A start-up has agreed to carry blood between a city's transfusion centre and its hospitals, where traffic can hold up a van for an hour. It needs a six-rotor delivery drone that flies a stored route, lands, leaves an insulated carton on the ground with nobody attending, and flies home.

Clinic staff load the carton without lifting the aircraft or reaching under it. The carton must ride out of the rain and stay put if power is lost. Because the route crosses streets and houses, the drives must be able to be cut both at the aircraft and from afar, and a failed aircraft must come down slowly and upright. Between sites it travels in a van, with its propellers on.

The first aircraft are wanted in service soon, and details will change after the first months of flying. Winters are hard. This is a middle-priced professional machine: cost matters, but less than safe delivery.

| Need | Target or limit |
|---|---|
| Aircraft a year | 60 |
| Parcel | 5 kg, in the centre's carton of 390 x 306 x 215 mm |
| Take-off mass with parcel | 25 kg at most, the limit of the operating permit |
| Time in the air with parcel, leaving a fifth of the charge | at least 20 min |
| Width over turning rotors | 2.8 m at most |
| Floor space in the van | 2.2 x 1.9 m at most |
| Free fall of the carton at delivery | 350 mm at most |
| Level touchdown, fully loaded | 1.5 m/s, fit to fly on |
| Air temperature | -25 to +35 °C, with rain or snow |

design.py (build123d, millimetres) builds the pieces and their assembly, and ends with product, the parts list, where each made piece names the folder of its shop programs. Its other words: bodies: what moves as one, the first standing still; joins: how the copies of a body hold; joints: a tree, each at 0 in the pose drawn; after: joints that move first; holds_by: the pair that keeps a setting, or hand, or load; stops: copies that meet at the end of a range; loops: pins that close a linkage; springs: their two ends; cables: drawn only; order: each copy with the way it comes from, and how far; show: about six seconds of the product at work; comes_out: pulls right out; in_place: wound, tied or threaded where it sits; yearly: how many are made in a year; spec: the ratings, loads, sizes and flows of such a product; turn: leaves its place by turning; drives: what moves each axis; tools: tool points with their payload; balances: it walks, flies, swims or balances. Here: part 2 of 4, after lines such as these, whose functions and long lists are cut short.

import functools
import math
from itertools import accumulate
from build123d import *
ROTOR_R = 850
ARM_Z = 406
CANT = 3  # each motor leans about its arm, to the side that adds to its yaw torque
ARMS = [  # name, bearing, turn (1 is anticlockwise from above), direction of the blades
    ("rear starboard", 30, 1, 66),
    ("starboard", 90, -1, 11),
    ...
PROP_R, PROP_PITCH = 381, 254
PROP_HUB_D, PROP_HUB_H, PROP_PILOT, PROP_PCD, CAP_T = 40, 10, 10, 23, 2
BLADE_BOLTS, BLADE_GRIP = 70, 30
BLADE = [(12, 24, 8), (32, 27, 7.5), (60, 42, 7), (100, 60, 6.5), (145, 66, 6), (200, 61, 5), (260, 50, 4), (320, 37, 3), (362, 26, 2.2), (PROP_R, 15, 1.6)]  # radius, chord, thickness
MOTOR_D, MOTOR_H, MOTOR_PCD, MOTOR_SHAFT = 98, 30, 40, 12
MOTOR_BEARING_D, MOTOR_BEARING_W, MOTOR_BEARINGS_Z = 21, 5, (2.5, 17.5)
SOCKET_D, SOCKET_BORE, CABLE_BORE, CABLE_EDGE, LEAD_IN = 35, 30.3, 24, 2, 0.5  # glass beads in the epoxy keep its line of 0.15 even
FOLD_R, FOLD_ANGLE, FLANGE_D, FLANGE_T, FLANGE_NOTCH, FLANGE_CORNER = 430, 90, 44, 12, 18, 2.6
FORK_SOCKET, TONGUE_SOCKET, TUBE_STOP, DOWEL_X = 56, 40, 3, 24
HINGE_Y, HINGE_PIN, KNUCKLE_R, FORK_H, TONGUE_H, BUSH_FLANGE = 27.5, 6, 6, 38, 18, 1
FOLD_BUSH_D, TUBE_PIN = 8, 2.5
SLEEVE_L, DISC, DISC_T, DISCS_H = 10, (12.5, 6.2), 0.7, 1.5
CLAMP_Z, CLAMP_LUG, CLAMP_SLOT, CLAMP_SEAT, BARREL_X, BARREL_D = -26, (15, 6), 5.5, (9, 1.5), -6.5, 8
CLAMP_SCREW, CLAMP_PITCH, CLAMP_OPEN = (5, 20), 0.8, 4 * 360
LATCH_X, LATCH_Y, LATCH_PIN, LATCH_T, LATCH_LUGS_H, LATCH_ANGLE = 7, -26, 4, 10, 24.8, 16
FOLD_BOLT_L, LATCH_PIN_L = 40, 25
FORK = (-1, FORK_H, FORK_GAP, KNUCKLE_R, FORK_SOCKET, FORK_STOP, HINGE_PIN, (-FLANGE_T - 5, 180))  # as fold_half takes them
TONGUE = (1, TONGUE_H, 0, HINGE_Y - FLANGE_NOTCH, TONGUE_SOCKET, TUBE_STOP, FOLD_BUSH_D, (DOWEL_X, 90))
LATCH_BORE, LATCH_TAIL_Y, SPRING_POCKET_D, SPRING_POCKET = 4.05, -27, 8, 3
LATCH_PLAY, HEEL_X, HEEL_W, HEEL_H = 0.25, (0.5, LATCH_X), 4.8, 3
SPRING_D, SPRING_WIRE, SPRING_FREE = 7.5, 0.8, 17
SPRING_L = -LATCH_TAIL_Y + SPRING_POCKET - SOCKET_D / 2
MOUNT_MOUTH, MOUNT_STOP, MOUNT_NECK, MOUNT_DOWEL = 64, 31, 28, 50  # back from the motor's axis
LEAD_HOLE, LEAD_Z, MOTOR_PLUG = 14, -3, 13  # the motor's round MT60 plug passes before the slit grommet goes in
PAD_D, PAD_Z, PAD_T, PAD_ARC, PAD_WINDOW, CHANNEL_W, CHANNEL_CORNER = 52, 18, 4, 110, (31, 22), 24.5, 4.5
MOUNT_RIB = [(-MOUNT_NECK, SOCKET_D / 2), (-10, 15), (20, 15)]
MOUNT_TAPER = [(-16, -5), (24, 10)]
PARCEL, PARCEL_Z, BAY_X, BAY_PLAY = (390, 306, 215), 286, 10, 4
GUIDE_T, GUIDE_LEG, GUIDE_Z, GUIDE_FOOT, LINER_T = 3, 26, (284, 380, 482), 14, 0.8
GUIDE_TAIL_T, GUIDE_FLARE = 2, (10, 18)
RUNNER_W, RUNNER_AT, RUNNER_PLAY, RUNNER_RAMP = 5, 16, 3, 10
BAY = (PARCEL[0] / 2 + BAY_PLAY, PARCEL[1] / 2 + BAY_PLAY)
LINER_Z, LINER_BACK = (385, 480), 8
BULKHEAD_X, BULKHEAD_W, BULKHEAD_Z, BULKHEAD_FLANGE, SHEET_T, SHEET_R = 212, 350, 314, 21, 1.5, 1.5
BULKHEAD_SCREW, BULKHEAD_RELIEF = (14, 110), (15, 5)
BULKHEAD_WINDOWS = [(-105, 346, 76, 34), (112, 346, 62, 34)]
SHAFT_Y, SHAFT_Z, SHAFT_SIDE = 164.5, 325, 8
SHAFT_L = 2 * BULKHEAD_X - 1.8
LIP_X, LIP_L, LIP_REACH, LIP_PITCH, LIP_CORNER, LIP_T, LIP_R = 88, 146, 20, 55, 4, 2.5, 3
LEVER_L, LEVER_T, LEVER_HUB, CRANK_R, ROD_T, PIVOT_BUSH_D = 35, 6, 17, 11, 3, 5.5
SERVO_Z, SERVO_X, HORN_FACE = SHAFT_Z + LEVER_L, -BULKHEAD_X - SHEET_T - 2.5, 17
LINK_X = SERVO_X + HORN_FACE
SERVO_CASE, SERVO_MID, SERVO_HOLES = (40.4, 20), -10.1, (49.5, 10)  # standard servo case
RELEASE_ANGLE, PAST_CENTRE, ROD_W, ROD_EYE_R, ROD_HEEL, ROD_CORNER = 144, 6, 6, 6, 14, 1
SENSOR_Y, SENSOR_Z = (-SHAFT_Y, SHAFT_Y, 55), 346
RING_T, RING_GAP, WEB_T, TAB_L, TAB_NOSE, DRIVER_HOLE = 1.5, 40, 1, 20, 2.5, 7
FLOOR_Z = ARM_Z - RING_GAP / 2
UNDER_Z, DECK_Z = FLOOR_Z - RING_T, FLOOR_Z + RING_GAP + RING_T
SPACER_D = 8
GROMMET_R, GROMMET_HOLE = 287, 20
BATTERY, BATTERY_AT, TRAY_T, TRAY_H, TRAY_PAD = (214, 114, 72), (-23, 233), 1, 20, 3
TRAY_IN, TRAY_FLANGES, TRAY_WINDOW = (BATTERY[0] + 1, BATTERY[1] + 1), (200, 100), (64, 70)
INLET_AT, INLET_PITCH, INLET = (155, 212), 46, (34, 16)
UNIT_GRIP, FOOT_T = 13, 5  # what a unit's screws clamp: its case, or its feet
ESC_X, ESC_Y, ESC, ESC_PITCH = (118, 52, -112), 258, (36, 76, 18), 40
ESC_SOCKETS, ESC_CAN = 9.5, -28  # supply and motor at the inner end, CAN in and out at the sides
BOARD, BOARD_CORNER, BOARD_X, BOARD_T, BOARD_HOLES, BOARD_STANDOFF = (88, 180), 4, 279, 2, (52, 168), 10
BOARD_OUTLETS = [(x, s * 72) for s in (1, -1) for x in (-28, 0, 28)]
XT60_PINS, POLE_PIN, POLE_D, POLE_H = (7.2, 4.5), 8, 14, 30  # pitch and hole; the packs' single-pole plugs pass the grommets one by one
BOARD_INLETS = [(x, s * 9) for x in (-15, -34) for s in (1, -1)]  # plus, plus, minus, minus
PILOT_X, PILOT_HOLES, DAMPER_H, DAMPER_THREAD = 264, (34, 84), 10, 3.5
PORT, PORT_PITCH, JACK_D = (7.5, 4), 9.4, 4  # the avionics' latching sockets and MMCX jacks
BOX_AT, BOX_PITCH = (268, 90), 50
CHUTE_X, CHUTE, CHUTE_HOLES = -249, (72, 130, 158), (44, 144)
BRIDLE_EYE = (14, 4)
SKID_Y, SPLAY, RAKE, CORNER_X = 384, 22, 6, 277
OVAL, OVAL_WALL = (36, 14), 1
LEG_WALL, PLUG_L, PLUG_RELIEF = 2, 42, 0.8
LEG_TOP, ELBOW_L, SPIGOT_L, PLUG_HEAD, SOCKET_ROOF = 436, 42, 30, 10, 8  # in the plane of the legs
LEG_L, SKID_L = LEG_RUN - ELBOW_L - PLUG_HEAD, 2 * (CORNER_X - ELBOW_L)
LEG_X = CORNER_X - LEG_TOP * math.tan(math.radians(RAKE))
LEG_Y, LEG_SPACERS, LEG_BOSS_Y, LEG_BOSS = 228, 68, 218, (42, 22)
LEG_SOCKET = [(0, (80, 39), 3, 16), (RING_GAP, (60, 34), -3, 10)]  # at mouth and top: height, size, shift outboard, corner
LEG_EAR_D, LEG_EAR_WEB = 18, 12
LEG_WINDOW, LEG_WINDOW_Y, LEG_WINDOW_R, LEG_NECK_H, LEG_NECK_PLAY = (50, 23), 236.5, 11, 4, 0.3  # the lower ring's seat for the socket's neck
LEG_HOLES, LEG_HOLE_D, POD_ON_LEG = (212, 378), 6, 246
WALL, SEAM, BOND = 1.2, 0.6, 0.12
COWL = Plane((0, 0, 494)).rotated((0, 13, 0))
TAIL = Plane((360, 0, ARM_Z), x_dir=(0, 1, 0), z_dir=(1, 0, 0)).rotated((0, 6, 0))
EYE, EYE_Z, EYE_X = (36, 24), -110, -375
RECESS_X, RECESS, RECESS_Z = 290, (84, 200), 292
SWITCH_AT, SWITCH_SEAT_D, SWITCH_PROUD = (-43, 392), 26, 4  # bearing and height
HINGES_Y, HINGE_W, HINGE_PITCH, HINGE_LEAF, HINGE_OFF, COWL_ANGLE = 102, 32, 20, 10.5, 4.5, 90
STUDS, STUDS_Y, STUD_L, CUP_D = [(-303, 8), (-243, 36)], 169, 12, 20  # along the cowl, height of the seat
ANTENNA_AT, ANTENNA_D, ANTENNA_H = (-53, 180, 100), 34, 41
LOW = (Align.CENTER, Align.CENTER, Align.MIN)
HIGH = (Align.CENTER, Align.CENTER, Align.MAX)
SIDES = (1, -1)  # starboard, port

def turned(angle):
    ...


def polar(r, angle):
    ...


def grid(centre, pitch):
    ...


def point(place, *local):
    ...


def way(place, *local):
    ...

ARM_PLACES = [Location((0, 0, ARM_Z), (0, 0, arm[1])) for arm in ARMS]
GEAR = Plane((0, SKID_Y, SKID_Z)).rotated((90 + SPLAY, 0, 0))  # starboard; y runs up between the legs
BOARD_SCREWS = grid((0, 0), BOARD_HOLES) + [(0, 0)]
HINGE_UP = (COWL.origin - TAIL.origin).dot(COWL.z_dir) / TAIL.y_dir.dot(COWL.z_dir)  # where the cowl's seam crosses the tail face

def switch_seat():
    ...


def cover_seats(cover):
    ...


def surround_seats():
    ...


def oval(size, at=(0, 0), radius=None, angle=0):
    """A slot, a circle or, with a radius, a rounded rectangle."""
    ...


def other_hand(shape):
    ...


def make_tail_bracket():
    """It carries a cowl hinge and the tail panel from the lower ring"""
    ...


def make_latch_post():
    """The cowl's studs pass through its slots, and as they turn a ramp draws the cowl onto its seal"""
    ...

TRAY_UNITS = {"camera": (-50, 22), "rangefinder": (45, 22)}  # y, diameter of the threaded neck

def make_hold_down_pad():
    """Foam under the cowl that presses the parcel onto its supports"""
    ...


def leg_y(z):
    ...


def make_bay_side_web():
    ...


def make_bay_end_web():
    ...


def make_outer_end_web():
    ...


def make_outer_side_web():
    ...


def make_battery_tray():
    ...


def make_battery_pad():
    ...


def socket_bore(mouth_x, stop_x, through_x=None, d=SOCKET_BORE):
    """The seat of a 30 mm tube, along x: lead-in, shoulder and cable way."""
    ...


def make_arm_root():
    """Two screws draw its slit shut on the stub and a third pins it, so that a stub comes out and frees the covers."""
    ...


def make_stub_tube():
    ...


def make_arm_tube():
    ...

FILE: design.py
def fold_flange(hinge_h, gap):
    """A fold's flange seen along the arm: hinge lugs at +y, latch lugs at -y, the clamp screw's slotted lug below."""
    with BuildSketch() as flange:
        Circle(FLANGE_D / 2)
        with Locations((FLANGE_NOTCH, 0)):
            Rectangle(20, 60, align=(Align.MIN, Align.CENTER), mode=Mode.SUBTRACT)
        Rectangle(HINGE_Y + KNUCKLE_R, hinge_h, align=(Align.MIN, Align.CENTER))
        Rectangle(5 - LATCH_Y, LATCH_LUGS_H, align=(Align.MAX, Align.CENTER))
        fillet(flange.vertices().group_by(Axis.X)[0], 2)
        Rectangle(CLAMP_LUG[0], CLAMP_LUG[1] - CLAMP_Z, align=(Align.CENTER, Align.MAX))
        fillet(flange.vertices().group_by(Axis.Y)[0], 2)
        with Locations((0, 1.5 * CLAMP_Z)):
            SlotCenterToCenter(-CLAMP_Z, CLAMP_SLOT, rotation=90, mode=Mode.SUBTRACT)
        on_rim = flange.vertices().filter_by(lambda v: abs(math.hypot(v.X, v.Y) - FLANGE_D / 2) < 0.01 and v.X < FLANGE_NOTCH - 1)
        fillet(on_rim, FLANGE_CORNER)
        with Locations((-FLANGE_NOTCH - 15, 0)):
            RectangleRounded(30, LATCH_T + 0.3, FLANGE_CORNER, mode=Mode.SUBTRACT)
        if gap:
            Rectangle(2 * HINGE_Y, gap, align=(Align.MIN, Align.CENTER), mode=Mode.SUBTRACT)
            add(Circle(FLANGE_NOTCH, mode=Mode.PRIVATE) & Rectangle(HINGE_Y, FLANGE_D, align=(Align.MIN, Align.CENTER), mode=Mode.PRIVATE))
            fillet(flange.vertices().filter_by(lambda v: abs(abs(v.Y) - gap / 2) < 0.01 and 0 < v.X < FLANGE_NOTCH), FLANGE_CORNER)
        else:
            Rectangle(FLANGE_NOTCH + FLANGE_CORNER, hinge_h + 2 * FLANGE_CORNER + 1, align=(Align.MIN, Align.CENTER))
            Polygon((FLANGE_NOTCH, -hinge_h / 2 - 4), (FLANGE_NOTCH, hinge_h / 2 + 4), polar(FLANGE_D / 2, 48), polar(FLANGE_D / 2, -48), align=None)
            with Locations(*[(FLANGE_NOTCH + 15, s * (hinge_h / 2 + 15)) for s in SIDES]):
                RectangleRounded(30, 30, FLANGE_CORNER, mode=Mode.SUBTRACT)
    return flange.sketch


def fold_half(s, hinge_h, gap, reach, socket, stop, pin_hole, screw):
    """The joint face is x = 0, and the socket runs toward s."""
    with BuildPart() as half:
        with BuildSketch(Plane.YZ.offset(s * FLANGE_T)):
            add(fold_flange(hinge_h, gap))
        extrude(amount=-s * (FLANGE_T + reach))
        with BuildSketch():
            with Locations((s * FLANGE_T / 2, 0)):
                Rectangle(FLANGE_T, 80)
            with Locations((0, HINGE_Y)):
                if gap:
                    Circle(KNUCKLE_R)
                else:  # the square heel meets the fork's floor when the arm is folded
                    SlotOverall(2 * reach, 2 * KNUCKLE_R)
                    Rectangle(2 * reach, KNUCKLE_R, align=(Align.CENTER, Align.MIN))
        extrude(amount=FLANGE_D, both=True, mode=Mode.INTERSECT)
        with BuildSketch(Plane.YZ):
            Circle(SOCKET_D / 2)
        extrude(amount=s * socket)
        add(socket_bore(s * socket, s * stop, -s), mode=Mode.SUBTRACT)
        fillet(half.edges().filter_by(GeomType.CIRCLE).filter_by(lambda e: e.arc_center.length < 0.01 and abs(e.radius - CABLE_BORE / 2) < 0.01), CABLE_EDGE)
        with Locations((0, HINGE_Y)):
            Hole(pin_hole / 2)
        with Locations((s * LATCH_X, LATCH_Y)):
            Hole(LATCH_PIN / 2)
        with Locations(Location((screw[0], 0, 0), (screw[1], 0, 0))):
            Cylinder(TUBE_PIN / 2, SOCKET_D / 2 + 1, align=LOW, mode=Mode.SUBTRACT)
    return half.part


def make_fold_fork():
    """Through its lower cheek a sleeve presses the tongue with the disc springs' 1.2 kN: 2 N m of friction keep a folded arm folded."""
    with BuildPart() as fork:
        add(fold_half(*FORK))
        with Locations((0, HINGE_Y)):
            Cylinder(FOLD_BUSH_D / 2, FORK_H, align=HIGH, mode=Mode.SUBTRACT)
        with Locations(Location((BARREL_X, 0, CLAMP_Z), (90, 0, 0))):
            Hole(BARREL_D / 2)
    return fork.part


def make_fold_tongue():
    """The clamp screw draws the joint faces together with 4 kN, where full thrust pulls with 1.1. Undone by four turns, its head leaves the seat and swings down."""
    with BuildPart() as tongue:
        add(fold_half(*TONGUE))
        with Locations(Location((FLANGE_T, 0, CLAMP_Z), (0, 90, 0))):
            Hole(CLAMP_SEAT[0] / 2, CLAMP_SEAT[1])
    return tongue.part


def latch_outline():
    catch, clear, tail = -LATCH_X - LATCH_PIN / 2 - LATCH_PLAY, LATCH_Y - LATCH_PIN / 2 - LATCH_PLAY, TONGUE_SOCKET + 3
    with BuildSketch() as outline:
        Polygon((catch, LATCH_Y + 1.7), (catch - 2, LATCH_Y + 1.7), (catch - 13, LATCH_Y - 3.5), (catch - 11, LATCH_Y - 7), (LATCH_X + 5, LATCH_Y - 7), (tail, LATCH_TAIL_Y - 4), (tail, LATCH_TAIL_Y),
                (LATCH_X + 11, LATCH_TAIL_Y), (HEEL_X[1], -FLANGE_NOTCH), (HEEL_X[0], -FLANGE_NOTCH), (-1.5, clear), (catch, clear), align=None)
        corner = lambda *spots: [outline.vertices().sort_by_distance((*p, 0))[0] for p in spots]
        fillet(corner((catch, clear)), 1.6)
        fillet(corner((-1.5, clear), (LATCH_X + 11, LATCH_TAIL_Y)), 3.2)
        fillet(corner((tail, LATCH_TAIL_Y - 4), (catch - 11, LATCH_Y - 7), (catch - 13, LATCH_Y - 3.5)), 1.5)
        with Locations((LATCH_X, LATCH_Y)):
            Circle(LATCH_BORE / 2, mode=Mode.SUBTRACT)
    return outline.sketch


def make_fold_latch():
    """The second lock: its nose rides over the fork's pin and drops behind it; a thumb on the tail lets go. Its heel rests on the floor of the tongue's slot."""
    with BuildPart() as latch:
        with BuildSketch():
            add(latch_outline())
        extrude(amount=LATCH_T / 2, both=True)
        with Locations(*[(0, -FLANGE_NOTCH, s * (HEEL_W + LATCH_T) / 2) for s in SIDES]):
            Box(2 * FLANGE_T, 2 * HEEL_H, LATCH_T, mode=Mode.SUBTRACT)
        with Locations(Location((DOWEL_X, LATCH_TAIL_Y, 0), (-90, 0, 0))):
            Hole(SPRING_POCKET_D / 2, SPRING_POCKET)
    return latch.part


def sleeve(outer, bore, length):
    with BuildPart() as part:
        Cylinder(outer / 2, length, align=LOW)
        Hole(bore / 2)
    return part.part


def make_latch_spring():
    return sleeve(SPRING_D, SPRING_D - 2 * SPRING_WIRE, SPRING_L)


def make_motor_mount():
    """The motor's axis is z and the tube's is x. Two ribs carry the pad; between them it is open for air and leads."""
    (x0, z0), (x1, z1) = MOUNT_TAPER
    with BuildPart() as mount:
        with BuildSketch(Plane.XY.offset(z0)):
            Polygon(*[(x, -y) for x, y in MOUNT_RIB], *MOUNT_RIB[::-1], align=None)
            RectangleRounded(2 * MOUNT_NECK, CHANNEL_W, CHANNEL_CORNER, mode=Mode.SUBTRACT)
        extrude(amount=PAD_Z - PAD_T - z0)
        with BuildSketch(Plane.XZ):
            Polygon((x0, z0), (x1, z0), (x1, z1), align=None)
        extrude(amount=PAD_D, both=True, mode=Mode.SUBTRACT)
        with BuildSketch(Plane.XY.offset(PAD_Z)):
            with BuildLine():
                rim = ThreePointArc(polar(PAD_D / 2, -PAD_ARC), (PAD_D / 2, 0), polar(PAD_D / 2, PAD_ARC))
                Polyline(rim @ 1, (-MOUNT_NECK, SOCKET_D / 2), (-MOUNT_NECK, -SOCKET_D / 2), rim @ 0)
            make_face()
            SlotOverall(*PAD_WINDOW, mode=Mode.SUBTRACT)
            with PolarLocations(MOTOR_PCD / 2, 4):  # motor foot: 4 x M4 on PCD 40
                Circle(4.5 / 2, mode=Mode.SUBTRACT)
        extrude(amount=-PAD_T)
        with BuildSketch(Plane.YZ.offset(-MOUNT_MOUTH)):
            Circle(SOCKET_D / 2)
        extrude(amount=MOUNT_MOUTH - MOUNT_NECK)
        add(socket_bore(-MOUNT_MOUTH, -MOUNT_STOP), mode=Mode.SUBTRACT)
        with Locations(Location((-MOUNT_NECK, 0, LEAD_Z), (0, 90, 0))):
            Hole(LEAD_HOLE / 2, 5)
        with Locations(*[Location((-MOUNT_DOWEL, 0, 0), (angle, 0, 0)) for angle in (0, 90)]):
            Cylinder(TUBE_PIN / 2, SOCKET_D, align=LOW, mode=Mode.SUBTRACT)
    return mount.part


def make_propeller_cap():
    with BuildPart() as cap:
        Cylinder(PROP_HUB_D / 2 - 2, CAP_T, align=LOW)
        Hole(PROP_PILOT / 2)
        with PolarLocations(PROP_PCD / 2, 4):
            Hole(3.4 / 2)
    return cap.part


# ---------------------------------------------------------------- undercarriage

LEG_PLACE = Location((0, 0, 0), (0, 0, RAKE))  # from the corner, up its y


def oval_section(grow=0.0):
    return oval([size + 2 * grow for size in OVAL])


def oval_tube(length, wall):
    with BuildPart() as part:
        with BuildSketch():
            add(oval_section())
            add(oval_section(-wall), mode=Mode.SUBTRACT)
        extrude(amount=length)
    return part.part


def make_leg():
    """It springs across its flats as the skids slide out in a landing. Its foot, where it bends least, is counterbored for the elbow's spigot."""
    with BuildPart() as leg:
        add(oval_tube(LEG_L, LEG_WALL))
        with BuildSketch():
            add(oval_section(-OVAL_WALL))
        extrude(amount=SPIGOT_L + 1, mode=Mode.SUBTRACT)
        chamfer(leg.faces().sort_by(Axis.Z)[-1].outer_wire().edges(), PLUG_RELIEF)
        for z in LEG_HOLES:  # antenna leads run inside the leg
            with Locations(Location((0, 0, z - ELBOW_L), (0, 90, 0))):
                Hole(LEG_HOLE_D / 2)
    return leg.part


def make_skid():
    return oval_tube(SKID_L, OVAL_WALL)


def make_skid_elbow():
    half, mitre = OVAL[0] / 2, OVAL[0] / 2 * math.tan(math.radians(45 + RAKE / 2))
    up = lambda x: tuple(point(LEG_PLACE, x, ELBOW_L, 0))[:2]
    ends = [Plane((-ELBOW_L, 0, 0), x_dir=(0, 1, 0), z_dir=(-1, 0, 0)), Plane((*up(0), 0), x_dir=way(LEG_PLACE, 1, 0, 0), z_dir=way(LEG_PLACE, 0, 1, 0))]
    with BuildPart() as elbow:
        with BuildSketch() as outline:
            Polygon((-ELBOW_L, half), (-ELBOW_L, -half), (mitre, -half), up(half), up(-half), (-mitre, half), align=None)
            fillet(outline.vertices().sort_by_distance((mitre, -half, 0))[0], 18)
            fillet(outline.vertices().sort_by_distance((-mitre, half, 0))[0], 8)
        extrude(amount=OVAL[1] / 2, both=True)
        fillet(elbow.edges().filter_by(Plane.XY).filter_by(lambda e: all(abs(end.to_local_coords(e.center()).Z) > 0.1 for end in ends)), OVAL[1] / 2 - 0.1)
        for end in ends:
            with BuildSketch(end):
                add(oval_section(-OVAL_WALL - 0.15))
            extrude(amount=SPIGOT_L)
            chamfer(elbow.faces().sort_by(Axis(end.origin, end.z_dir))[-1].edges(), 1)
            with BuildSketch(end.offset(SPIGOT_L)):
                add(oval_section(-4))
            extrude(amount=4 - SPIGOT_L, mode=Mode.SUBTRACT)
    return elbow.part


def make_leg_plug():
    """Bonded into the leg's top, which is the origin; one screw draws it up into the socket.
    Its head stands back from the tube's skin, so that the tube bears in the socket, and its spigot backs the tube's flats down past the socket's mouth."""
    end = Plane(point(LEG_PLACE, 0, -PLUG_HEAD, 0), x_dir=way(LEG_PLACE, 1, 0, 0), z_dir=way(LEG_PLACE, 0, 1, 0))
    with BuildPart() as plug:
        with BuildSketch(end):
            add(oval_section(-PLUG_RELIEF))
        extrude(amount=2 * PLUG_HEAD)
        split(bisect_by=Plane.XZ)
        with BuildSketch(end):
            add(oval_section(-LEG_WALL - 0.15))
        extrude(amount=-PLUG_L)
        tips = plug.faces().sort_by(Axis.Y)
        chamfer(tips[0].edges() + tips[-1].edges(), 0.8)
        with Locations(Location((0, 0, 0), (-90, 0, 0))):
            Hole(6 / 2, 12)
    return plug.part


def make_leg_socket():
    """Clamped between the rings, and thickest at the mouth, where the leg pries outward in a landing. Its pocket flares, so that both raked legs go in together"""
    across = lambda up: Plane(Location((0, -LEG_Y, -FLOOR_Z)) * GEAR.location * Plane.XZ.offset(-up).location)
    with BuildPart() as socket:
        for z, size, outboard, corner in LEG_SOCKET:
            with BuildSketch(Plane.XY.offset(z)):
                add(oval(size, (0, leg_y(FLOOR_Z + z) - LEG_Y + outboard), corner))
        loft(ruled=True)
        with BuildSketch():
            Rectangle(LEG_SPACERS, LEG_EAR_WEB)
            with GridLocations(LEG_SPACERS, 0, 2, 1):
                Circle(LEG_EAR_D / 2)
        extrude(amount=RING_GAP)
        with BuildSketch(Plane.XY.offset(RING_GAP)):
            add(oval(LEG_BOSS, (0, LEG_BOSS_Y - LEG_Y), 5))
        extrude(amount=7)
        chamfer(socket.edges().group_by(Axis.Z)[-1], 1)  # the four bosses pilot the upper ring before it meets the webs
        with BuildSketch():  # the neck passes the leg's prying straight to the lower ring
            add(oval([size - 2 * LEG_NECK_PLAY for size in LEG_WINDOW], (0, LEG_WINDOW_Y - LEG_Y), LEG_WINDOW_R - LEG_NECK_PLAY))
        extrude(amount=-LEG_NECK_H)
        chamfer(socket.edges().group_by(Axis.Z)[0], LEAD_IN)
        for down in (0, 60):
            with BuildSketch(across(LEG_TOP - down)):
                SlotOverall(OVAL[0] + 0.6 + 2 * down * math.tan(math.radians(RAKE)), OVAL[1] + 0.3)
        loft(ruled=True, mode=Mode.SUBTRACT)
        with Locations(across(LEG_TOP + SOCKET_ROOF)):
            Cylinder(5.5 / 2, 30, mode=Mode.SUBTRACT)
            Cylinder(11 / 2, 20, align=HIGH, mode=Mode.SUBTRACT)
        with GridLocations(LEG_SPACERS, 0, 2, 1):
            Hole(SPACER_D / 2 + 0.15)
    return socket.part


RECEIVER = (24, 46, 8)


def make_receiver_pod():
    """On each front leg, along z, with a radio receiver let into its inner face."""
    with BuildPart() as part:
        for z, length, width in ((-44, 46, 22), (-30, 66, 30), (30, 66, 30), (44, 46, 22)):
            with BuildSketch(Plane.XY.offset(z)):
                SlotOverall(length, width)
        loft(ruled=True)
        with BuildSketch():
            add(oval_section(0.2))
        extrude(amount=50, both=True, mode=Mode.SUBTRACT)
        for z, length, width in ((-38, 46, 18), (-29, 61, 25), (29, 61, 25), (38, 46, 18)):
            with BuildSketch(Plane.XY.offset(z)):
                SlotOverall(length, width)
        loft(ruled=True, mode=Mode.SUBTRACT)
        with BuildSketch(Plane.XZ):
            RectangleRounded(RECEIVER[0] + 0.4, RECEIVER[1] + 0.4, 3)
        extrude(amount=20, mode=Mode.SUBTRACT)
    return part.part


COLLAR_L, COLLAR_SLEEVE, COLLAR_BOSS, SMA_D, SMA_FLATS, SMA_L = 52, 48, 9.5, 6.35, 8, 6


def make_antenna_clamp():
    """A sleeve on each rear leg, with a hexagon pocket for each antenna's SMA jack and a screw that sets it on the leg."""
    with BuildPart() as clamp:
        with BuildSketch():
            RectangleRounded(COLLAR_L, 20, 4)
        extrude(amount=9, both=True)
        with BuildSketch():
            add(oval_section(1.7))
        extrude(amount=-COLLAR_SLEEVE - 7)
        with Locations(Location((0, 0, -COLLAR_SLEEVE), (90, 0, 0))):
            Cylinder(4, OVAL[1] / 2 + COLLAR_BOSS - 0.5, align=LOW)
            Cylinder(2.3 / 2, OVAL[1], align=LOW, mode=Mode.SUBTRACT)
        with BuildSketch():
            add(oval_section(0.2))
        extrude(amount=2 * COLLAR_SLEEVE, both=True, mode=Mode.SUBTRACT)
        with BuildSketch(*[Plane.YZ.offset(s * COLLAR_L / 2) for s in SIDES]):
            RegularPolygon(SMA_FLATS / 2 + 0.15, 6, major_radius=False)
        extrude(amount=4, both=True, mode=Mode.SUBTRACT)
        with Locations(Location((0, 0, 0), (0, 90, 0))):
            Hole(JACK_D / 2 + 0.15)
    return clamp.part


# ---------------------------------------------------------------- bay and release


def angle_section(down, out, t=SHEET_T, r=SHEET_R):
    """A bent sheet with its outer corner at the origin: one leg hangs down, the other runs to +x."""
    with BuildSketch() as section:
        Polygon((0, 0), (0, -down), (t, -down), (t, -t), (out, -t), (out, 0), align=None)
        fillet(section.vertices().sort_by_distance((0, 0, 0))[0], r + t)
        fillet(section.vertices().sort_by_distance((t, -t, 0))[0], r)
    return section.sketch


def bulkhead_cutouts():
    """Across the aircraft, and down from the lower ring."""
    with BuildSketch() as cuts:
        with Locations((SERVO_MID, SERVO_Z - UNDER_Z)):
            RectangleRounded(SERVO_CASE[0] + 0.6, SERVO_CASE[1] + 0.6, 0.8)
            with GridLocations(*SERVO_HOLES, 2, 2):
                Circle(3.4 / 2)
        with Locations(*[(y, SENSOR_Z - UNDER_Z) for y in SENSOR_Y]):
            Circle(8.4 / 2)
        with Locations(*[(s * SHAFT_Y, SHAFT_Z - UNDER_Z) for s in SIDES]):
            Circle(PIVOT_BUSH_D / 2)
        for y, z, length, height in BULKHEAD_WINDOWS:
            add(oval((length, height), (y, z - UNDER_Z)))
    return cuts.sketch


def make_bulkhead():
    with BuildPart() as bulkhead:
        with BuildSketch(Plane.XZ):
            add(angle_section(UNDER_Z - BULKHEAD_Z, BULKHEAD_FLANGE))
        extrude(amount=BULKHEAD_W / 2, both=True)
        fillet(bulkhead.edges().filter_by(Axis.X).group_by(Axis.Z)[0], 8)
        with BuildSketch(Plane.YZ):
            add(bulkhead_cutouts())
        extrude(amount=SHEET_T, mode=Mode.SUBTRACT)
        with GridLocations(0, BULKHEAD_W, 1, 2):
            Box(3 * BULKHEAD_FLANGE, *[2 * size for size in BULKHEAD_RELIEF], mode=Mode.SUBTRACT)
        with Locations(*[(BULKHEAD_SCREW[0], s * BULKHEAD_SCREW[1]) for s in SIDES]):
            Hole(4.5 / 2)
    return bulkhead.part


LIP_SCREWS = [LIP_X + k * LIP_PITCH for k in (-1, 0, 1)]
SHAFT_HOLES = LIP_SCREWS + [s * (LINK_X - LEVER_T / 2) for s in SIDES]
SHAFT_THREAD = 5


def make_support_shaft():
    with BuildPart() as shaft:
        Box(SHAFT_L, SHAFT_SIDE, SHAFT_SIDE)
        with Locations(*[Location((x, 0, 0), (90, 0, 0)) for x in SHAFT_HOLES]):
            Hole(3 / 2)
        with Locations(*[Location((s * SHAFT_L / 2, 0, 0), (0, s * 90, 0)) for s in SIDES]):
            Hole(3 / 2, SHAFT_THREAD)
            Hole(2.5 / 2, SHAFT_THREAD + 1)
    return shaft.part


LIP_H = SHAFT_Z + SHAFT_SIDE / 2 + 0.5 - PARCEL_Z + LIP_T
LIP_W = SHAFT_Y - SHAFT_SIDE / 2 - PARCEL[1] / 2 + LIP_REACH
LIP_HOLE_Z = SHAFT_Z - PARCEL_Z + LIP_T


def make_support_lip():
    """Drawn upside down: the parcel lies on the inside of the short leg."""
    with BuildPart() as lip:
        with BuildSketch(Plane.XZ):
            add(angle_section(LIP_H, LIP_W, LIP_T, LIP_R))
        extrude(amount=LIP_L / 2, both=True)
        fillet(lip.edges().filter_by(Axis.Z).group_by(Axis.X)[-1], LIP_CORNER)
        with Locations(*[Location((0, x - LIP_X, -LIP_HOLE_Z), (0, 90, 0)) for x in LIP_SCREWS]):
            Hole(3.4 / 2)
    return lip.part


def make_support_lever():
    with BuildPart() as lever:
        with BuildSketch():
            RectangleRounded(LEVER_HUB, LEVER_HUB, 3)
            with Locations((0, LEVER_L / 2)):
                SlotCenterToCenter(LEVER_L, 10, rotation=90)
            Rectangle(SHAFT_SIDE + 0.2, SHAFT_SIDE + 0.2, mode=Mode.SUBTRACT)
            with Locations((0, LEVER_L)):
                Circle(3 / 2, mode=Mode.SUBTRACT)
        extrude(amount=LEVER_T)
        with Locations(Location((0, 0, LEVER_T / 2), (0, 90, 0))):
            Cylinder(3.4 / 2, 10, align=LOW, mode=Mode.SUBTRACT)
    return lever.part


# Shut, the crank lies past centre: the parcel's weight presses the rods' heels together and asks nothing of the servo.
CRANK_PIN = polar(CRANK_R, -PAST_CENTRE)
ROD_L = math.dist(CRANK_PIN, (SHAFT_Y, 0))
ROD_TILT = math.degrees(math.asin(-CRANK_PIN[1] / ROD_L))
ROD_HEEL_H = ROD_EYE_R - polar(CRANK_R, PAST_CENTRE + ROD_TILT)[1]

def make_release_rod():
    """The port rod is the starboard one turned round. Their heels meet on the servo's axis and are the crank's stop"""
    with BuildPart() as rod:
        with BuildSketch() as outline:
            Rectangle(ROD_L, ROD_W)
            with GridLocations(ROD_L, 0, 2, 1):
                Circle(ROD_EYE_R)
            fillet(outline.vertices().filter_by(lambda v: abs(abs(v.Y) - ROD_W / 2) < 0.01), 6)
            with Locations((-ROD_L / 2, ROD_EYE_R)):
                Rectangle(ROD_HEEL, ROD_HEEL_H, align=Align.MAX)
            fillet(outline.vertices().filter_by(lambda v: v.X < -ROD_L / 2 - 1 and v.Y > 0.01), ROD_CORNER)
            with GridLocations(ROD_L, 0, 2, 1):
                Circle(PIVOT_BUSH_D / 2, mode=Mode.SUBTRACT)
        extrude(amount=ROD_T)
    return rod.part


def make_bay_guide():
    """A corner rail, flared at the top, whose two runners guide the carton down past the lips. The bay's corner is the origin"""
    (low, step, neck), (out, rise), leg = GUIDE_Z, GUIDE_FLARE, GUIDE_LEG - GUIDE_T
    wall = [(0, low), (GUIDE_TAIL_T, low), (GUIDE_TAIL_T, step - 10), (GUIDE_T, step), (GUIDE_T, neck), (out + GUIDE_TAIL_T, neck + rise), (out, neck + rise), (0, neck)]
    with BuildPart() as guide:
        with BuildSketch(Plane.XZ):
            Polygon(*wall, align=None)
        revolve(axis=Axis.Z, revolution_arc=90)
        for plane, back in ((Plane.XZ, 1), (Plane.YZ, -1)):
            with BuildSketch(plane):
                Polygon(*wall, align=None)
            extrude(amount=back * leg)
            with BuildSketch(plane.offset(back * RUNNER_AT)):
                Polygon((0, low), (0, neck), (RUNNER_PLAY - BAY_PLAY, neck - RUNNER_RAMP), (RUNNER_PLAY - BAY_PLAY, low), align=None)
            extrude(amount=RUNNER_W / 2, both=True)
            with BuildSketch(plane):  # room for the corners of the support shaft
                with Locations((SHAFT_Y - BAY[1], SHAFT_Z)):
                    Circle(SHAFT_SIDE / math.sqrt(2) + 0.5)
            extrude(amount=GUIDE_LEG, both=True, mode=Mode.SUBTRACT)
        with BuildSketch(Plane.XY.offset(DECK_Z)):
            with Locations((GUIDE_FOOT / 2, GUIDE_FOOT / 2)):
                SlotCenterToCenter(GUIDE_FOOT * math.sqrt(2), 14, rotation=45)
            Rectangle(GUIDE_LEG, GUIDE_LEG, align=Align.MAX, mode=Mode.SUBTRACT)
            with Locations((GUIDE_FOOT, GUIDE_FOOT)):
                Circle(4.5 / 2, mode=Mode.SUBTRACT)
        extrude(amount=GUIDE_T)
    return guide.part


def liner(half):
    with BuildPart() as sheet:
        with BuildSketch():
            RectangleRounded(2 * (half - LINER_BACK), LINER_Z[1] - LINER_Z[0], 3)
        extrude(amount=LINER_T)
    return sheet.part


def make_side_liner():
    return liner(BAY[0])


def make_end_liner():
    return liner(BAY[1])


def make_power_board():
    with BuildPart() as board:
        with BuildSketch():
            RectangleRounded(*BOARD, BOARD_CORNER)
            with Locations(*BOARD_SCREWS):
                Circle(3.2 / 2, mode=Mode.SUBTRACT)
            with Locations(*BOARD_OUTLETS), GridLocations(XT60_PINS[0], 0, 2, 1):
                Circle(XT60_PINS[1] / 2, mode=Mode.SUBTRACT)
            with Locations(*BOARD_INLETS):
                Circle(POLE_PIN / 2, mode=Mode.SUBTRACT)
        extrude(amount=BOARD_T)
    return board.part


# ---------------------------------------------------------------- bought units


def make_motor_base():
    with BuildPart() as base:
        Cylinder(25, 7, align=LOW)
        Cylinder(14, MOTOR_BEARINGS_Z[1] + MOTOR_BEARING_W, align=LOW)
        with BuildSketch(Plane.XY.offset(7)):
            Circle(32)
            Circle(30, mode=Mode.SUBTRACT)
            with PolarLocations(22, 4, 45):
                Rectangle(18, 4)
        extrude(amount=12)
        Hole(MOTOR_BEARING_D / 2 - 1.5)
        Cylinder(MOTOR_BEARING_D / 2, MOTOR_BEARINGS_Z[0] + MOTOR_BEARING_W, align=LOW, mode=Mode.SUBTRACT)
        with Locations((0, 0, MOTOR_BEARINGS_Z[1])):
            Cylinder(MOTOR_BEARING_D / 2, MOTOR_BEARING_W, align=LOW, mode=Mode.SUBTRACT)
        with PolarLocations(MOTOR_PCD / 2, 4):
            Hole(4 / 2)
    return base.part


def make_motor_windings():
    with BuildPart() as windings:
        with BuildSketch(Plane.XY.offset(8)):
            Circle(34)
            Circle(32, mode=Mode.SUBTRACT)
            with PolarLocations(43.6, 36):
                Rectangle(1.6, 6.4)
        extrude(amount=11)
        with BuildSketch(Plane.XY.offset(5.5)):
            with PolarLocations(38.2, 36):
                Rectangle(9.6, 5)
        extrude(amount=16)
    return windings.part


def make_motor_bearing():
    return sleeve(MOTOR_BEARING_D, MOTOR_SHAFT + 0.04, MOTOR_BEARING_W)  # 6801-2Z


def make_motor_bell():
    r, top = MOTOR_D / 2, MOTOR_BEARINGS_Z[1] + MOTOR_BEARING_W + 0.05
    with BuildPart() as bell:
        with BuildSketch(Plane.XZ):  # shaft with its collar, hub, dished top and flux ring
            Polygon((0, 1), (7.5, 1), (7.5, MOTOR_BEARINGS_Z[0] - 0.05), (MOTOR_SHAFT / 2, MOTOR_BEARINGS_Z[0] - 0.05), (MOTOR_SHAFT / 2, top), (7.5, top), (7.5, 23.5),
                    (r - 2, 23.5), (r - 2, 5), (r, 5), (r, 24), (r - 2, 26), (17, 28), (17, MOTOR_H), (PROP_PILOT / 2, MOTOR_H), (PROP_PILOT / 2, MOTOR_H + 3.5),
                    (PROP_PILOT / 2 - 0.5, MOTOR_H + 4), (0, MOTOR_H + 4), align=None)
        revolve(axis=Axis.Z)
        with BuildSketch(Plane.XY.offset(23)) as windows:
            Circle(r - 6)
            Circle(19, mode=Mode.SUBTRACT)
            with PolarLocations(r / 2, 6):
                Rectangle(r, 6, mode=Mode.SUBTRACT)
            fillet(windows.vertices(), 3)
        extrude(amount=8, mode=Mode.SUBTRACT)
        with BuildSketch(Plane.XY.offset(8)):  # magnets
            with PolarLocations(r - 2.8, 42):
                Rectangle(2.2, 5.4)
        extrude(amount=11)
        with Locations((0, 0, MOTOR_H)), PolarLocations(PROP_PCD / 2, 4):
            Hole(3 / 2, 7)
    return bell.part


def make_propeller_ccw():
    with BuildPart() as blade:
        for r, chord, thick in BLADE:
            twist = math.degrees(math.atan(PROP_PITCH / (2 * math.pi * max(r, 100)))) * min(1, (r - BLADE[0][0]) / 55)
            with BuildSketch(Plane.YZ.offset(r).location * Location((0, PROP_HUB_H / 2, 0), (0, 0, twist))):
                with BuildLine():
                    foil = Spline([(y * chord, z * thick) for y, z in ((-0.55, 0), (-0.2, 0.38), (0.2, 0.5), (0.45, 0), (0.25, -0.42), (-0.2, -0.32), (-0.55, -0.2))])
                    Line(foil @ 1, foil @ 0)
                make_face()
        loft()
    with BuildPart() as propeller:
        Cylinder(PROP_HUB_D / 2, PROP_HUB_H, align=LOW, rotation=(0, 0, 90))
        with PolarLocations(0, 2):
            add(blade.part)
        with BuildSketch():
            SlotCenterToCenter(BLADE_BOLTS, BLADE_GRIP)
        extrude(amount=PROP_HUB_H)
        with Locations((0, 0, PROP_HUB_H)), PolarLocations(BLADE_BOLTS / 2, 2):
            Cone(BLADE_GRIP / 2 - 1, BLADE_GRIP / 2 - 3, 2, align=LOW)
            add(socket_head([(0, 0), (4.5, 0), (4.5, 3), (3, 4), (0, 4)], 4, 3))
        Hole(PROP_PILOT / 2 + 0.03)
        with PolarLocations(PROP_PCD / 2, 4):
            Hole(3.2 / 2)
    return propeller.part


def make_propeller_cw():
    return other_hand(make_propeller_ccw())


def case(size, radius, screws=(), edge=1.5):
    """A unit's housing on z = 0, with counterbored holes for M3 screws."""
    with BuildPart() as part:
        with BuildSketch():
            RectangleRounded(*size[:2], radius)
        extrude(amount=size[2])
        fillet(part.edges().group_by(Axis.Z)[-1], edge)
        for spot in screws:
            with Locations((*spot, size[2])):
                CounterBoreHole(3.4 / 2, 7 / 2, size[2] - UNIT_GRIP)
    return part.part


def make_speed_controller():
    with BuildPart() as esc:
        add(case(ESC, 3, [(0, s * ESC_PITCH / 2) for s in SIDES], edge=0.5))
        with Locations((0, 0, ESC[2])), GridLocations(4.4, 0, 7, 1):
            Box(2.8, ESC[1], 10, mode=Mode.SUBTRACT)
        with BuildSketch(Plane.XZ.offset(ESC[1] / 2)):
            with Locations((ESC_SOCKETS, 8)):
                Rectangle(15, 9)
            with Locations((-ESC_SOCKETS, 8)):
                Circle(MOTOR_PLUG / 2)
        extrude(amount=6, both=True)
        with Locations(*[(s * ESC[0] / 2, ESC_CAN, 4) for s in SIDES]):
            Box(4, *PORT)
    return esc.part


def make_battery():
    with BuildPart() as battery:
        Box(*BATTERY, align=LOW)
        fillet(battery.edges(), 5)
        with Locations((BATTERY[0] / 2, 0, BATTERY[2] - 18)):  # management board and lead outlet
            Box(10, 70, 20)
    return battery.part


def make_battery_strap():
    width, height = TRAY_IN[1] + 2 * TRAY_T, TRAY_T + TRAY_PAD + BATTERY[2]
    with BuildPart() as strap:
        with BuildSketch(Plane.YZ) as loop:
            side = [(width / 2, 0), (width / 2, TRAY_H), (BATTERY[1] / 2, 2 * TRAY_H), (BATTERY[1] / 2, height)]
            Polygon(*side, *[(-y, z) for y, z in side[::-1]], align=None)
            fillet(loop.vertices().group_by(Axis.Y)[0], 2 * TRAY_T)
            fillet(loop.vertices().group_by(Axis.Y)[-1], 5)
            held = loop.face()
            offset(amount=1.2)
            add(held, mode=Mode.SUBTRACT)
        extrude(amount=10, both=True)
        with Locations((0, 0, height + 0.5)):  # cam buckle
            Box(26, 30, 6, align=LOW)
    return strap.part


def plug_outline(width, depth):
    """The keyed outline of an XT plug."""
    with BuildSketch() as outline:
        Rectangle(width, depth)
        chamfer(outline.vertices().group_by(Axis.X)[0], depth * 0.3)
    return outline.sketch


def make_battery_socket():
    with BuildPart() as socket:
        with BuildSketch():
            SlotOverall(INLET_PITCH + 10, INLET[1] + 6)
            with GridLocations(INLET_PITCH, 0, 2, 1):
                Circle(3.4 / 2, mode=Mode.SUBTRACT)
        extrude(amount=FOOT_T)
        with BuildSketch(Plane.XY.offset(-8)):
            add(plug_outline(*INLET))
        extrude(amount=20)
        with BuildSketch(Plane.XY.offset(2)):
            add(plug_outline(INLET[0] - 3, INLET[1] - 3))
        extrude(amount=10, mode=Mode.SUBTRACT)
    return socket.part


def make_battery_plug():
    with BuildPart() as plug:
        with BuildSketch(Plane.XY.offset(2)):
            add(plug_outline(INLET[0] - 3, INLET[1] - 2.96))  # a push fit in its socket
        extrude(amount=10)
        with BuildSketch(Plane.XY.offset(12)):
            add(plug_outline(*INLET))
        extrude(amount=16)
    return plug.part


def board_plug(width, depth, height):
    with BuildPart() as pair:
        for low, high, less in ((0, height / 2, 0), (height / 2, height / 2 + 1, 1.5), (height / 2 + 1, height, 0)):
            with BuildSketch(Plane.XY.offset(low)):
                add(plug_outline(width - less, depth - less))
            extrude(amount=high - low)
    return pair.part


def make_xt60_connector():
    return board_plug(15.6, 8.2, 24)


def make_pole_connector():
    r = POLE_D / 2
    return turned_part((0, 0), (r, 0), (r, 10), (r - 1, 10), (r - 1, 11), (r, 11), (r, POLE_H - 6), (r - 2, POLE_H), (0, POLE_H))


def row(names, x, z):
    return {name: (x, PORT_PITCH * (k - (len(names) - 1) / 2), z) for k, name in enumerate(names)}


# The mouths of the avionics' sockets, one for each lead; 1 is starboard, -1 port.
PILOT_PORTS = {**row(["termination", "CAN -1", "supply B", "pulse", "supply A", "CAN 1", "computer"], 24, 5.5),
               **row(["receiver -1", "support -1", "parcel", "rangefinder", "support 1", "receiver 1"], 24, 11.5), "pack -1": (-24, -20, 9), "pack 1": (-24, 20, 9)}
PILOT_JACKS = row(["satellite -1", "satellite 1"], 23, 23)
COMPUTER_PORTS = row(["pilot", "supply", "down camera", "forward camera"], 35, 6)
COMPUTER_JACKS = row([f"antenna {s} {k}" for s in (-1, 1) for k in SIDES], 37, 13)
TERMINATOR_PORTS = {**row(["supply", "cut A", "cut B", "pilot"], 35, 6), "parachute": (-35, 0, 9)}
TERMINATOR_JACKS = row(["antenna"], 37, 14)


def sockets(ports, jacks):
    with BuildPart() as part:
        with Locations(*[(x - math.copysign(2, x), y, z) for x, y, z in ports.values()]):
            Box(4, *PORT)
        with Locations(*[Location(at, (0, 90, 0)) for at in jacks.values()]):
            Cylinder(JACK_D / 2, 6, align=HIGH)
    return part.part


def make_autopilot():
    with BuildPart() as pilot:
        add(case((PILOT_HOLES[0] + 12, PILOT_HOLES[1] + 12, 2), 5, edge=0.5))
        add(case((PILOT_HOLES[0] + 10, PILOT_HOLES[1] - 12, 16), 3))
        add(case((38, 38, 30), 4))
        with Locations(*grid((0, 0), PILOT_HOLES)):
            Hole(3.4 / 2)
        add(sockets(PILOT_PORTS, PILOT_JACKS))
    return pilot.part


def make_mission_computer():
    with BuildPart() as computer:
        add(case((66, 60, 22), 4, [(s * BOX_PITCH / 2, 0) for s in SIDES], edge=0.5))
        with Locations((0, 0, 22)), GridLocations(0, 5, 1, 10):
            Box(70, 3, 10, mode=Mode.SUBTRACT)
        add(sockets(COMPUTER_PORTS, COMPUTER_JACKS))
    return computer.part


def make_termination_unit():
    with BuildPart() as unit:
        add(case((66, 44, 20), 4, [(s * BOX_PITCH / 2, 0) for s in SIDES]))
        add(sockets(TERMINATOR_PORTS, TERMINATOR_JACKS))
    return unit.part


def make_parachute():
    """Its lid lies just under the cowl's flap and wholly behind the brow"""
    with BuildPart() as chute:
        add(case((*CHUTE[:2], CHUTE[2] - 8), 14))
        with BuildSketch():
            RectangleRounded(*[pitch + 12 for pitch in CHUTE_HOLES], 6)
            with GridLocations(*CHUTE_HOLES, 2, 2):
                Circle(3.4 / 2, mode=Mode.SUBTRACT)
        extrude(amount=FOOT_T)
        with Locations((0, 0, CHUTE[2] - 14)):
            add(case((CHUTE[0] + 3, CHUTE[1] + 3, 14), 15.5, edge=6))
    return chute.part


def make_bridle_eye():
    mean, wire = BRIDLE_EYE
    with BuildPart() as eye:
        add(turned_part((0, -10), (2, -10), (2, 0), (6, 0), (6, 1.5), (3.5, 3.5), (0, 3.5)))
        with Locations((0, 0, mean / 2 + 3)):
            Torus(mean / 2, wire / 2, rotation=(90, 0, 0))
    return eye.part


def make_servo_case():
    with BuildPart() as servo:
        with Locations((SERVO_MID, 0, -26.7)):
            add(case((*SERVO_CASE, 36.7), 1, edge=0.5))
        with BuildSketch():
            with Locations((SERVO_MID, 0)):
                RectangleRounded(54.5, SERVO_CASE[1], 1.6)
                with GridLocations(*SERVO_HOLES, 2, 2):
                    Circle(3.4 / 2, mode=Mode.SUBTRACT)
        extrude(amount=2.5)
        Cylinder(6.5, 11.6, align=LOW)
        with Locations((0, 0, 11.6)):
            Hole(3, 4)
    return servo.part


def make_servo_horn():
    with BuildPart() as horn:
        with BuildSketch(Plane.XY.offset(HORN_FACE)):
            SlotCenterToCenter(2 * CRANK_R, 9)
            Circle(6)
            with GridLocations(2 * CRANK_R, 0, 2, 1):
                Circle(3 / 2, mode=Mode.SUBTRACT)
        extrude(amount=-4.5)
        with Locations((0, 0, HORN_FACE)):
            Cylinder(5.9 / 2, HORN_FACE - 7.65, align=HIGH)  # 25-tooth spline
    return horn.part


def turned_part(*profile):
    """A round part from its half section, (radius, z)."""
    with BuildPart() as part:
        with BuildSketch(Plane.XZ):
            Polygon(*profile, align=None)
        revolve(axis=Axis.Z)
    return part.part


def dome(d, height):
    """A lamp or antenna that is sealed onto the skin, with its stem inside."""
    with BuildPart() as part:
        with BuildSketch(Plane.XZ):
            with Locations((0, 2)):
                Ellipse(d / 2 - 1, height - 2)
                Rectangle(d, height, align=Align.MIN, mode=Mode.INTERSECT)
            Polygon((0, -9), (6, -9), (6, 0), (d / 2, 0), (d / 2, 2), (0, 2), align=None)
        revolve(axis=Axis.Z)
    return part.part


def make_lamp():
    return dome(24, 9)


def make_chin_antenna():
    return dome(24, 18)


def make_forward_camera():
    with BuildPart() as camera:
        with BuildSketch():
            SlotOverall(*EYE)
        extrude(amount=-46)
        fillet(camera.edges().group_by(Axis.Z)[-1], 3)
        Cylinder(8.5, 2, mode=Mode.SUBTRACT)
        with Locations((0, 0, -7)):
            Sphere(10)
    return camera.part


def make_down_camera():
    return turned_part((0, -14), (11, -14), (11, 0), (21, 0), (21, 12), (17, 20), (10, 22), (10, 27), (7, 27), (6, 25), (0, 26))


def make_rangefinder():
    with BuildPart() as lidar:
        add(case((30, 46, 16), 6))
        Cylinder(11, 14, align=HIGH)
        with Locations((0, 0, 16)), GridLocations(0, 20, 1, 2):
            Hole(8, 2)
    return lidar.part


def make_stop_switch():
    return turned_part((0, -22), (7, -22), (7, -14), (8, -14), (8, 0), (10, 0), (10, 4), (6, 4), (6, 8), (12, 8), (12, 12), (8, 15), (0, 15))


def make_bay_sensor():
    return turned_part((0, -22), (4, -22), (4, 0), (5.5, 0), (5.5, 1), (5, 1.5), (0, 1.5))


def make_satellite_antenna():
    with BuildPart() as antenna:
        Cylinder(ANTENNA_D / 2, ANTENNA_H, align=LOW)
        fillet(antenna.edges().group_by(Axis.Z)[-1], 4)
        Cylinder(4, 8, align=HIGH)  # SMA
        with GridLocations(20, 0, 2, 1):
            Cylinder(3 / 2, 7, align=LOW, mode=Mode.SUBTRACT)
    return antenna.part


def make_rod_antenna():
    with BuildPart() as antenna:
        with BuildLine(Plane.XZ):
            FilletPolyline((0, 0), (16, 0), (16, -135), radius=9)
        with BuildSketch(Plane.YZ):
            Circle(5)
        sweep()
        fillet(antenna.edges().group_by(Axis.Z)[0], 3)
        with BuildSketch(Plane.YZ):
            Circle(SMA_D / 2)
        extrude(amount=SMA_L, mode=Mode.SUBTRACT)
    return antenna.part


def make_antenna_jack():
    """SMA, 1/4-36. The MMCX plug at the other end of its lead passes the holes in the leg."""
    with BuildPart() as jack:
        add(turned_part((0, -10), (JACK_D / 2, -10), (JACK_D / 2, 0), (SMA_D / 2, 0), (SMA_D / 2, SMA_L + 1), (0, SMA_L + 1)))
        with BuildSketch():
            RegularPolygon(SMA_FLATS / 2, 6, major_radius=False)
        extrude(amount=-4)
    return jack.part


def make_radio_receiver():
    with BuildPart() as receiver:
        add(case((RECEIVER[0] + 6, RECEIVER[1] + 6, 5), 5, edge=2))
        with BuildSketch():
            RectangleRounded(*RECEIVER[:2], 3)
        extrude(amount=1 - RECEIVER[2])
    return receiver.part


def hinge_leaf(up, knuckles):
    with BuildPart() as leaf:
        with BuildSketch():
            with Locations((0, up * (HINGE_LEAF - 0.8))):
                RectangleRounded(HINGE_W, 10.4, 2)
            with Locations(*[(s * HINGE_PITCH / 2, up * HINGE_LEAF) for s in SIDES]):
                Circle(3.2 / 2, mode=Mode.SUBTRACT)
        extrude(amount=2)
        for x, width in knuckles:
            with BuildSketch(Plane.YZ.offset(x)):
                with Locations((0, HINGE_OFF)):
                    Circle(4)
                with Locations((up * 3.5, 2)):
                    Rectangle(5, 4)
            extrude(amount=width / 2, both=True)
    return leaf.part


def make_hinge_fixed_leaf():
    with BuildPart() as leaf:
        add(hinge_leaf(-1, [(s * 12, 6) for s in SIDES]))
        with Locations((0, 0, HINGE_OFF)):
            Cylinder(2, 26, rotation=(0, 90, 0))
    return leaf.part


def make_hinge_cowl_leaf():
    with BuildPart() as leaf:
        add(hinge_leaf(1, [(0, 17.9)]))
        with Locations((0, 0, HINGE_OFF)):
            Cylinder(2.01, 20, rotation=(0, 90, 0), mode=Mode.SUBTRACT)
    return leaf.part


def make_stud_spring_cup():
    return turned_part((2.53, -5), (6, -5), (6, 0), (8, 0), (8, 1), (2.53, 1))


def make_cowl_stud():
    with BuildPart() as stud:
        add(turned_part((0, -STUD_L - 5), (1.5, -STUD_L - 5), (2.5, -STUD_L - 3), (2.5, -6), (3.5, -6), (3.5, -5.05), (2.5, -5.05), (2.5, 1), (6, 1), (6, 2.5), (4.5, 3.5), (0, 3.5)))
        with Locations((0, 0, -STUD_L - 1.2)):
            Cylinder(1.2, 11, rotation=(90, 0, 0))
        with Locations((0, 0, 3.5)):
            Box(1.5, 14, 3, mode=Mode.SUBTRACT)
    return stud.part


def make_parcel():
    """An insulated carton; its bottom flaps lock into each other."""
    x, y = PARCEL[0] / 2, PARCEL[1] / 2
    with BuildPart() as parcel:
        Box(*PARCEL, align=LOW)
        fillet(parcel.edges(), 2)
        with BuildSketch():
            with Locations(*[(s * (x - y / 2), s * y / 2) for s in SIDES]):
                Rectangle(y * 1.36, 2, rotation=45)
            Rectangle(2 * (x - y), 2)
        extrude(amount=1.5, mode=Mode.SUBTRACT)
        with Locations((0, 0, PARCEL[2])):
            Box(PARCEL[0], 2, 3, mode=Mode.SUBTRACT)
    return parcel.part


# ---------------------------------------------------------------- standard parts

HEADS = {("ISO4762", 2.5): (4.5, 2.5, 2), ("ISO4762", 3): (5.5, 3, 2.5), ("ISO4762", 4): (7, 4, 3), ("ISO4762", 5): (8.5, 5, 4), ("ISO7380", 3): (5.7, 1.65, 2), ("ISO7380", 4): (7.6, 2.2, 2.5), ("TAPPING", 2.9): (5.5, 2.4, 2)}


def socket_head(profile, top, key):
    with BuildPart() as part:
        add(turned_part(*profile))
        with BuildSketch(Plane.XY.offset(top)):
            RegularPolygon(key / 2, 6, major_radius=False)
        extrude(amount=-key / 2, mode=Mode.SUBTRACT)
    return part.part


def make_screw(kind, d, length):
    head, high, key = HEADS[kind, d]
    crown = [(head / 2, high * 0.9), (head * 0.45, high)] if kind == "ISO4762" else [(head / 2, high * 0.2), (head * 0.42, high * 0.65), (head * 0.26, high)]
    return socket_head([(0, -length), (d * 0.39, -length), (d / 2, d * 0.12 - length), (d / 2, 0), (head / 2, 0), *crown, (0, high)], high, key)


def make_shoulder_screw(d, length, thread, reach, head, high):
    r = d / 2 - 0.015  # f9
    return socket_head([(0, -reach), (thread / 2, -reach), (thread / 2, 0), (r, 0), (r, length), (head / 2, length), (head / 2, length + high - 0.4), (head / 2 - 0.4, length + high), (0, length + high)], length + high, d / 2)


def make_barrel_nut():
    """Its thread runs along z."""
    with BuildPart() as nut:
        Cylinder(BARREL_D / 2 - 0.02, CLAMP_LUG[0], rotation=(0, 90, 0))
        chamfer(nut.edges().filter_by(GeomType.CIRCLE), 0.4)
        Hole(CLAMP_SCREW[0] / 2)
    return nut.part


def make_disc_springs():
    """Two, nested, as fitted; the inner rim is at z = 0."""
    outer, inner = DISC[0] / 2, DISC[1] / 2
    return turned_part((inner, 0), (inner, -2 * DISC_T), (outer, -DISCS_H), (outer, 2 * DISC_T - DISCS_H))


def make_nut(d, flats, high, collar=0):
    with BuildPart() as nut:
        with BuildSketch():
            RegularPolygon(flats / 2, 6, major_radius=False)
        extrude(amount=high)
        if collar:
            Cylinder(flats * 0.46, collar, align=LOW)
        Hole(d / 2)
    return nut.part


def make_flanged_bush(bore, outer, length, flange, thick):
    return turned_part((bore / 2 + 0.01, thick - length), (outer / 2, thick - length), (outer / 2, 0), (flange / 2, 0), (flange / 2, thick), (bore / 2 + 0.01, thick))


def make_rivet():
    grip = TRAY_T + RING_T
    return turned_part((0, 1.3), (2, 1.1), (3.35, 0.45), (3.35, 0), (1.6, 0), (1.6, -grip), (2.3, -grip), (2.3, -grip - 1.5), (1.7, -grip - 3.2), (0, -grip - 3.2))


def make_leg_insert():
    return turned_part((2.5, 0), (2.5, -10), (3, -10), (3, 0))


def make_clinch_nut():
    return turned_part((1.5, -0.9), (2.1, -0.9), (2.1, 0), (3.15, 0), (3.15, 1.5), (1.5, 1.5))


def make_grommet():
    r = GROMMET_HOLE / 2
    return turned_part((7.5, 1.4), (8.1, 2), (11.7, 2), (12.5, 1.2), (12.5, 0), (r, 0), (r, -RING_T), (11.5, -RING_T), (11.5, -RING_T - 0.6), (10, -RING_T - 2), (8.1, -RING_T - 2), (7.5, -RING_T - 1.4))


def make_lead_grommet():
    r, t = LEAD_HOLE / 2, MOUNT_STOP - MOUNT_NECK
    half = [(4, 1.6), (4.4, 2), (r + 0.7, 2), (r + 1.5, 1.2), (r + 1.5, 0.5), (r + 1, 0), (r, 0)]
    return turned_part(*half, *[(x, -t - z) for x, z in half[::-1]])


def make_damper():
    end = [(0, DAMPER_THREAD), (1.5, DAMPER_THREAD), (1.5, 0), (5, 0), (5, 2)]
    return turned_part(*end, (4.3, DAMPER_H / 2), *[(r, DAMPER_H - z) for r, z in end[::-1]])


# ---------------------------------------------------------------- places

FLIP = Location((0, 0, 0), (180, 0, 0))


def on(spots, z):
    return [Location((*spot, z)) for spot in spots]


def under(spots, z):
    return [Location((*spot, z)) * FLIP for spot in spots]


def up(z):
    return Location((0, 0, z))


def radial(x, angle, r):
    return Location((x, 0, 0), (angle, 0, 0)) * up(r)


FOLDS = [arm * Location((FOLD_R, 0, 0)) for arm in ARM_PLACES]
MOUNTS = [place * Location((ROTOR_R, 0, 0), (arm[2] * CANT, 0, 0)) for place, arm in zip(ARM_PLACES, ARMS)]
MOTORS = [mount * up(PAD_Z) for mount in MOUNTS]
BELLS = [motor * turned(arm[3] - arm[1]) for motor, arm in zip(MOTORS, ARMS)]
DOWELS = [fold * radial(-FLANGE_T - 5, 180, SOCKET_D / 2) for fold in FOLDS] + [fold * radial(DOWEL_X, 90, SOCKET_D / 2) for fold in FOLDS]
DOWELS += [mount * radial(-MOUNT_DOWEL, 0 if arm[2] > 0 else 90, SOCKET_D / 2) for mount, arm in zip(MOUNTS, ARMS)]
GEARS = [turned(angle) * GEAR.location for angle in (0, 180)]
GEAR_ENDS = [gear * Location((0, 0, 0), (0, angle, 0)) for gear in GEARS for angle in (0, 180)]  # rear starboard, front starboard, front port, rear port
LEGS = [end * Location((CORNER_X, 0, 0)) * LEG_PLACE * Location((0, 0, 0), (-90, 0, 0)) for end in GEAR_ENDS]
LEG_TOPS = [end * Location((LEG_X, LEG_TOP, 0), (-90, 0, 0)) for end in GEAR_ENDS]
LEG_PODS = [LEGS[1] * up(POD_ON_LEG) * turned(180), LEGS[2] * up(POD_ON_LEG)]
LEG_CLAMPS = [LEGS[0] * up(LEG_HOLES[0]), LEGS[3] * up(LEG_HOLES[0]) * turned(180)]
LEG_JACKS = [clamp * turned(angle) * Location((COLLAR_L / 2, 0, 0)) for clamp in LEG_CLAMPS for angle in (0, 180)]
BULKHEADS = [turned(angle) * Location((BULKHEAD_X, 0, UNDER_Z)) for angle in (180, 0)]
SHAFTS = [turned(angle) * Location((0, SHAFT_Y, SHAFT_Z)) for angle in (0, 180)]
SERVO = Plane((SERVO_X, 0, SERVO_Z), x_dir=(0, -1, 0), z_dir=(1, 0, 0)).location
ALONG_X = Plane.YZ.location
JOURNALS = [shaft * Location((0, 0, 0), (0, s * 90, 0)) for shaft in SHAFTS for s in SIDES]
ROD_PINS = [Location((LINK_X, s * y, SERVO_Z + s * z)) * ALONG_X for s in SIDES for y, z in (CRANK_PIN, (SHAFT_Y, 0))]
FOLD_BOLTS = [fold * Location((0, HINGE_Y, FORK_H / 2 - FOLD_BOLT_L)) for fold in FOLDS]
FOLD_SLEEVES = [fold * Location((0, HINGE_Y, -TONGUE_H / 2 - BUSH_FLANGE - SLEEVE_L)) for fold in FOLDS]
FOLD_CLAMPS = [fold * up(CLAMP_Z) * ALONG_X for fold in FOLDS]
LATCH_PINS = [fold * Location((s * LATCH_X, LATCH_Y, LATCH_LUGS_H / 2 - LATCH_PIN_L)) for s in (-1, 1) for fold in FOLDS]
SHELL_SEATS = cover_seats("lower") + cover_seats("tail") + cover_seats("upper") + [seat.offset(BOND + WALL) for seat in surround_seats()]
SENSORS = [turned(angle) * Location((-BULKHEAD_X, -y, SENSOR_Z)) * ALONG_X for y, angle in zip(SENSOR_Y, (0, 0, 180))]
BOARD_PLACE = Location((BOARD_X, 0, UNDER_Z - BOARD_STANDOFF)) * FLIP
HINGES = [TAIL.location * Location((s * HINGES_Y, HINGE_UP, 0)) for s in SIDES]
STUD_PLACES = [COWL.location * Location((x, s * STUDS_Y, seat)) for s in SIDES for x, seat in STUDS]
ANTENNAS = [COWL.location * Location((ANTENNA_AT[0], s * ANTENNA_AT[1], ANTENNA_AT[2])) for s in SIDES]
TRAY_PLACES = under([(RECESS_X, y) for y, _ in TRAY_UNITS.values()], RECESS_Z)
SWITCH = switch_seat().location * up(SWITCH_PROUD)
HEADER_ROWS = {39: ("starboard lamp", "computer", "tail lamp", "beacon", "termination", "port lamp", "servo"), 22: ("pilot A", "pulse", "pilot B", "cut A", "stop A", "cut B", "stop B")}
BOARD_HEADERS = {name: (x, 12 * k - 36) for x, names in HEADER_ROWS.items() for k, name in enumerate(names)}

if __name__ == "__main__":
    webs = {"bay side": make_bay_side_web(), "bay end": make_bay_end_web(), "outer end": make_outer_end_web(), "outer side": make_outer_side_web()}
    upright = Location((0, WEB_T / 2, ARM_Z), (90, 0, 0))
    root, stub, fork, tongue, latch, spring = make_arm_root(), make_stub_tube(), make_fold_fork(), make_fold_tongue(), make_fold_latch(), make_latch_spring()
    arm_tube, mount, cap, latch_pin = make_arm_tube(), make_motor_mount(), make_propeller_cap(), make_shoulder_screw(LATCH_PIN, LATCH_PIN_L, 3, 5, 6, 3)
    motor_base, windings, bearing, bell = make_motor_base(), make_motor_windings(), make_motor_bearing(), make_motor_bell()
    propeller_ccw, propeller_cw, esc = make_propeller_ccw(), make_propeller_cw(), make_speed_controller()
    leg, skid, elbow, leg_plug, leg_socket = make_leg(), make_skid(), make_skid_elbow(), make_leg_plug(), make_leg_socket()
    leg_pod, receiver, leg_clamp, rod_antenna = make_receiver_pod(), make_radio_receiver(), make_antenna_clamp(), make_rod_antenna()
    bulkhead, shaft, lip, lever, rod, guide = make_bulkhead(), make_support_shaft(), make_support_lip(), make_support_lever(), make_release_rod(), make_bay_guide()
    side_liner, end_liner, sensor, presser = make_side_liner(), make_end_liner(), make_bay_sensor(), make_hold_down_pad()
    tray, battery_pad, battery, strap, inlet, battery_plug = make_battery_tray(), make_battery_pad(), make_battery(), make_battery_strap(), make_battery_socket(), make_battery_plug()
    tail_bracket, post, fixed_leaf, cowl_leaf, stud_cup, stud = make_tail_bracket(), make_latch_post(), make_hinge_fixed_leaf(), make_hinge_cowl_leaf(), make_stud_spring_cup(), make_cowl_stud()
    xt60, pole, lamp, antenna, rivet, grommet, damper = make_xt60_connector(), make_pole_connector(), make_lamp(), make_satellite_antenna(), make_rivet(), make_grommet(), make_damper()
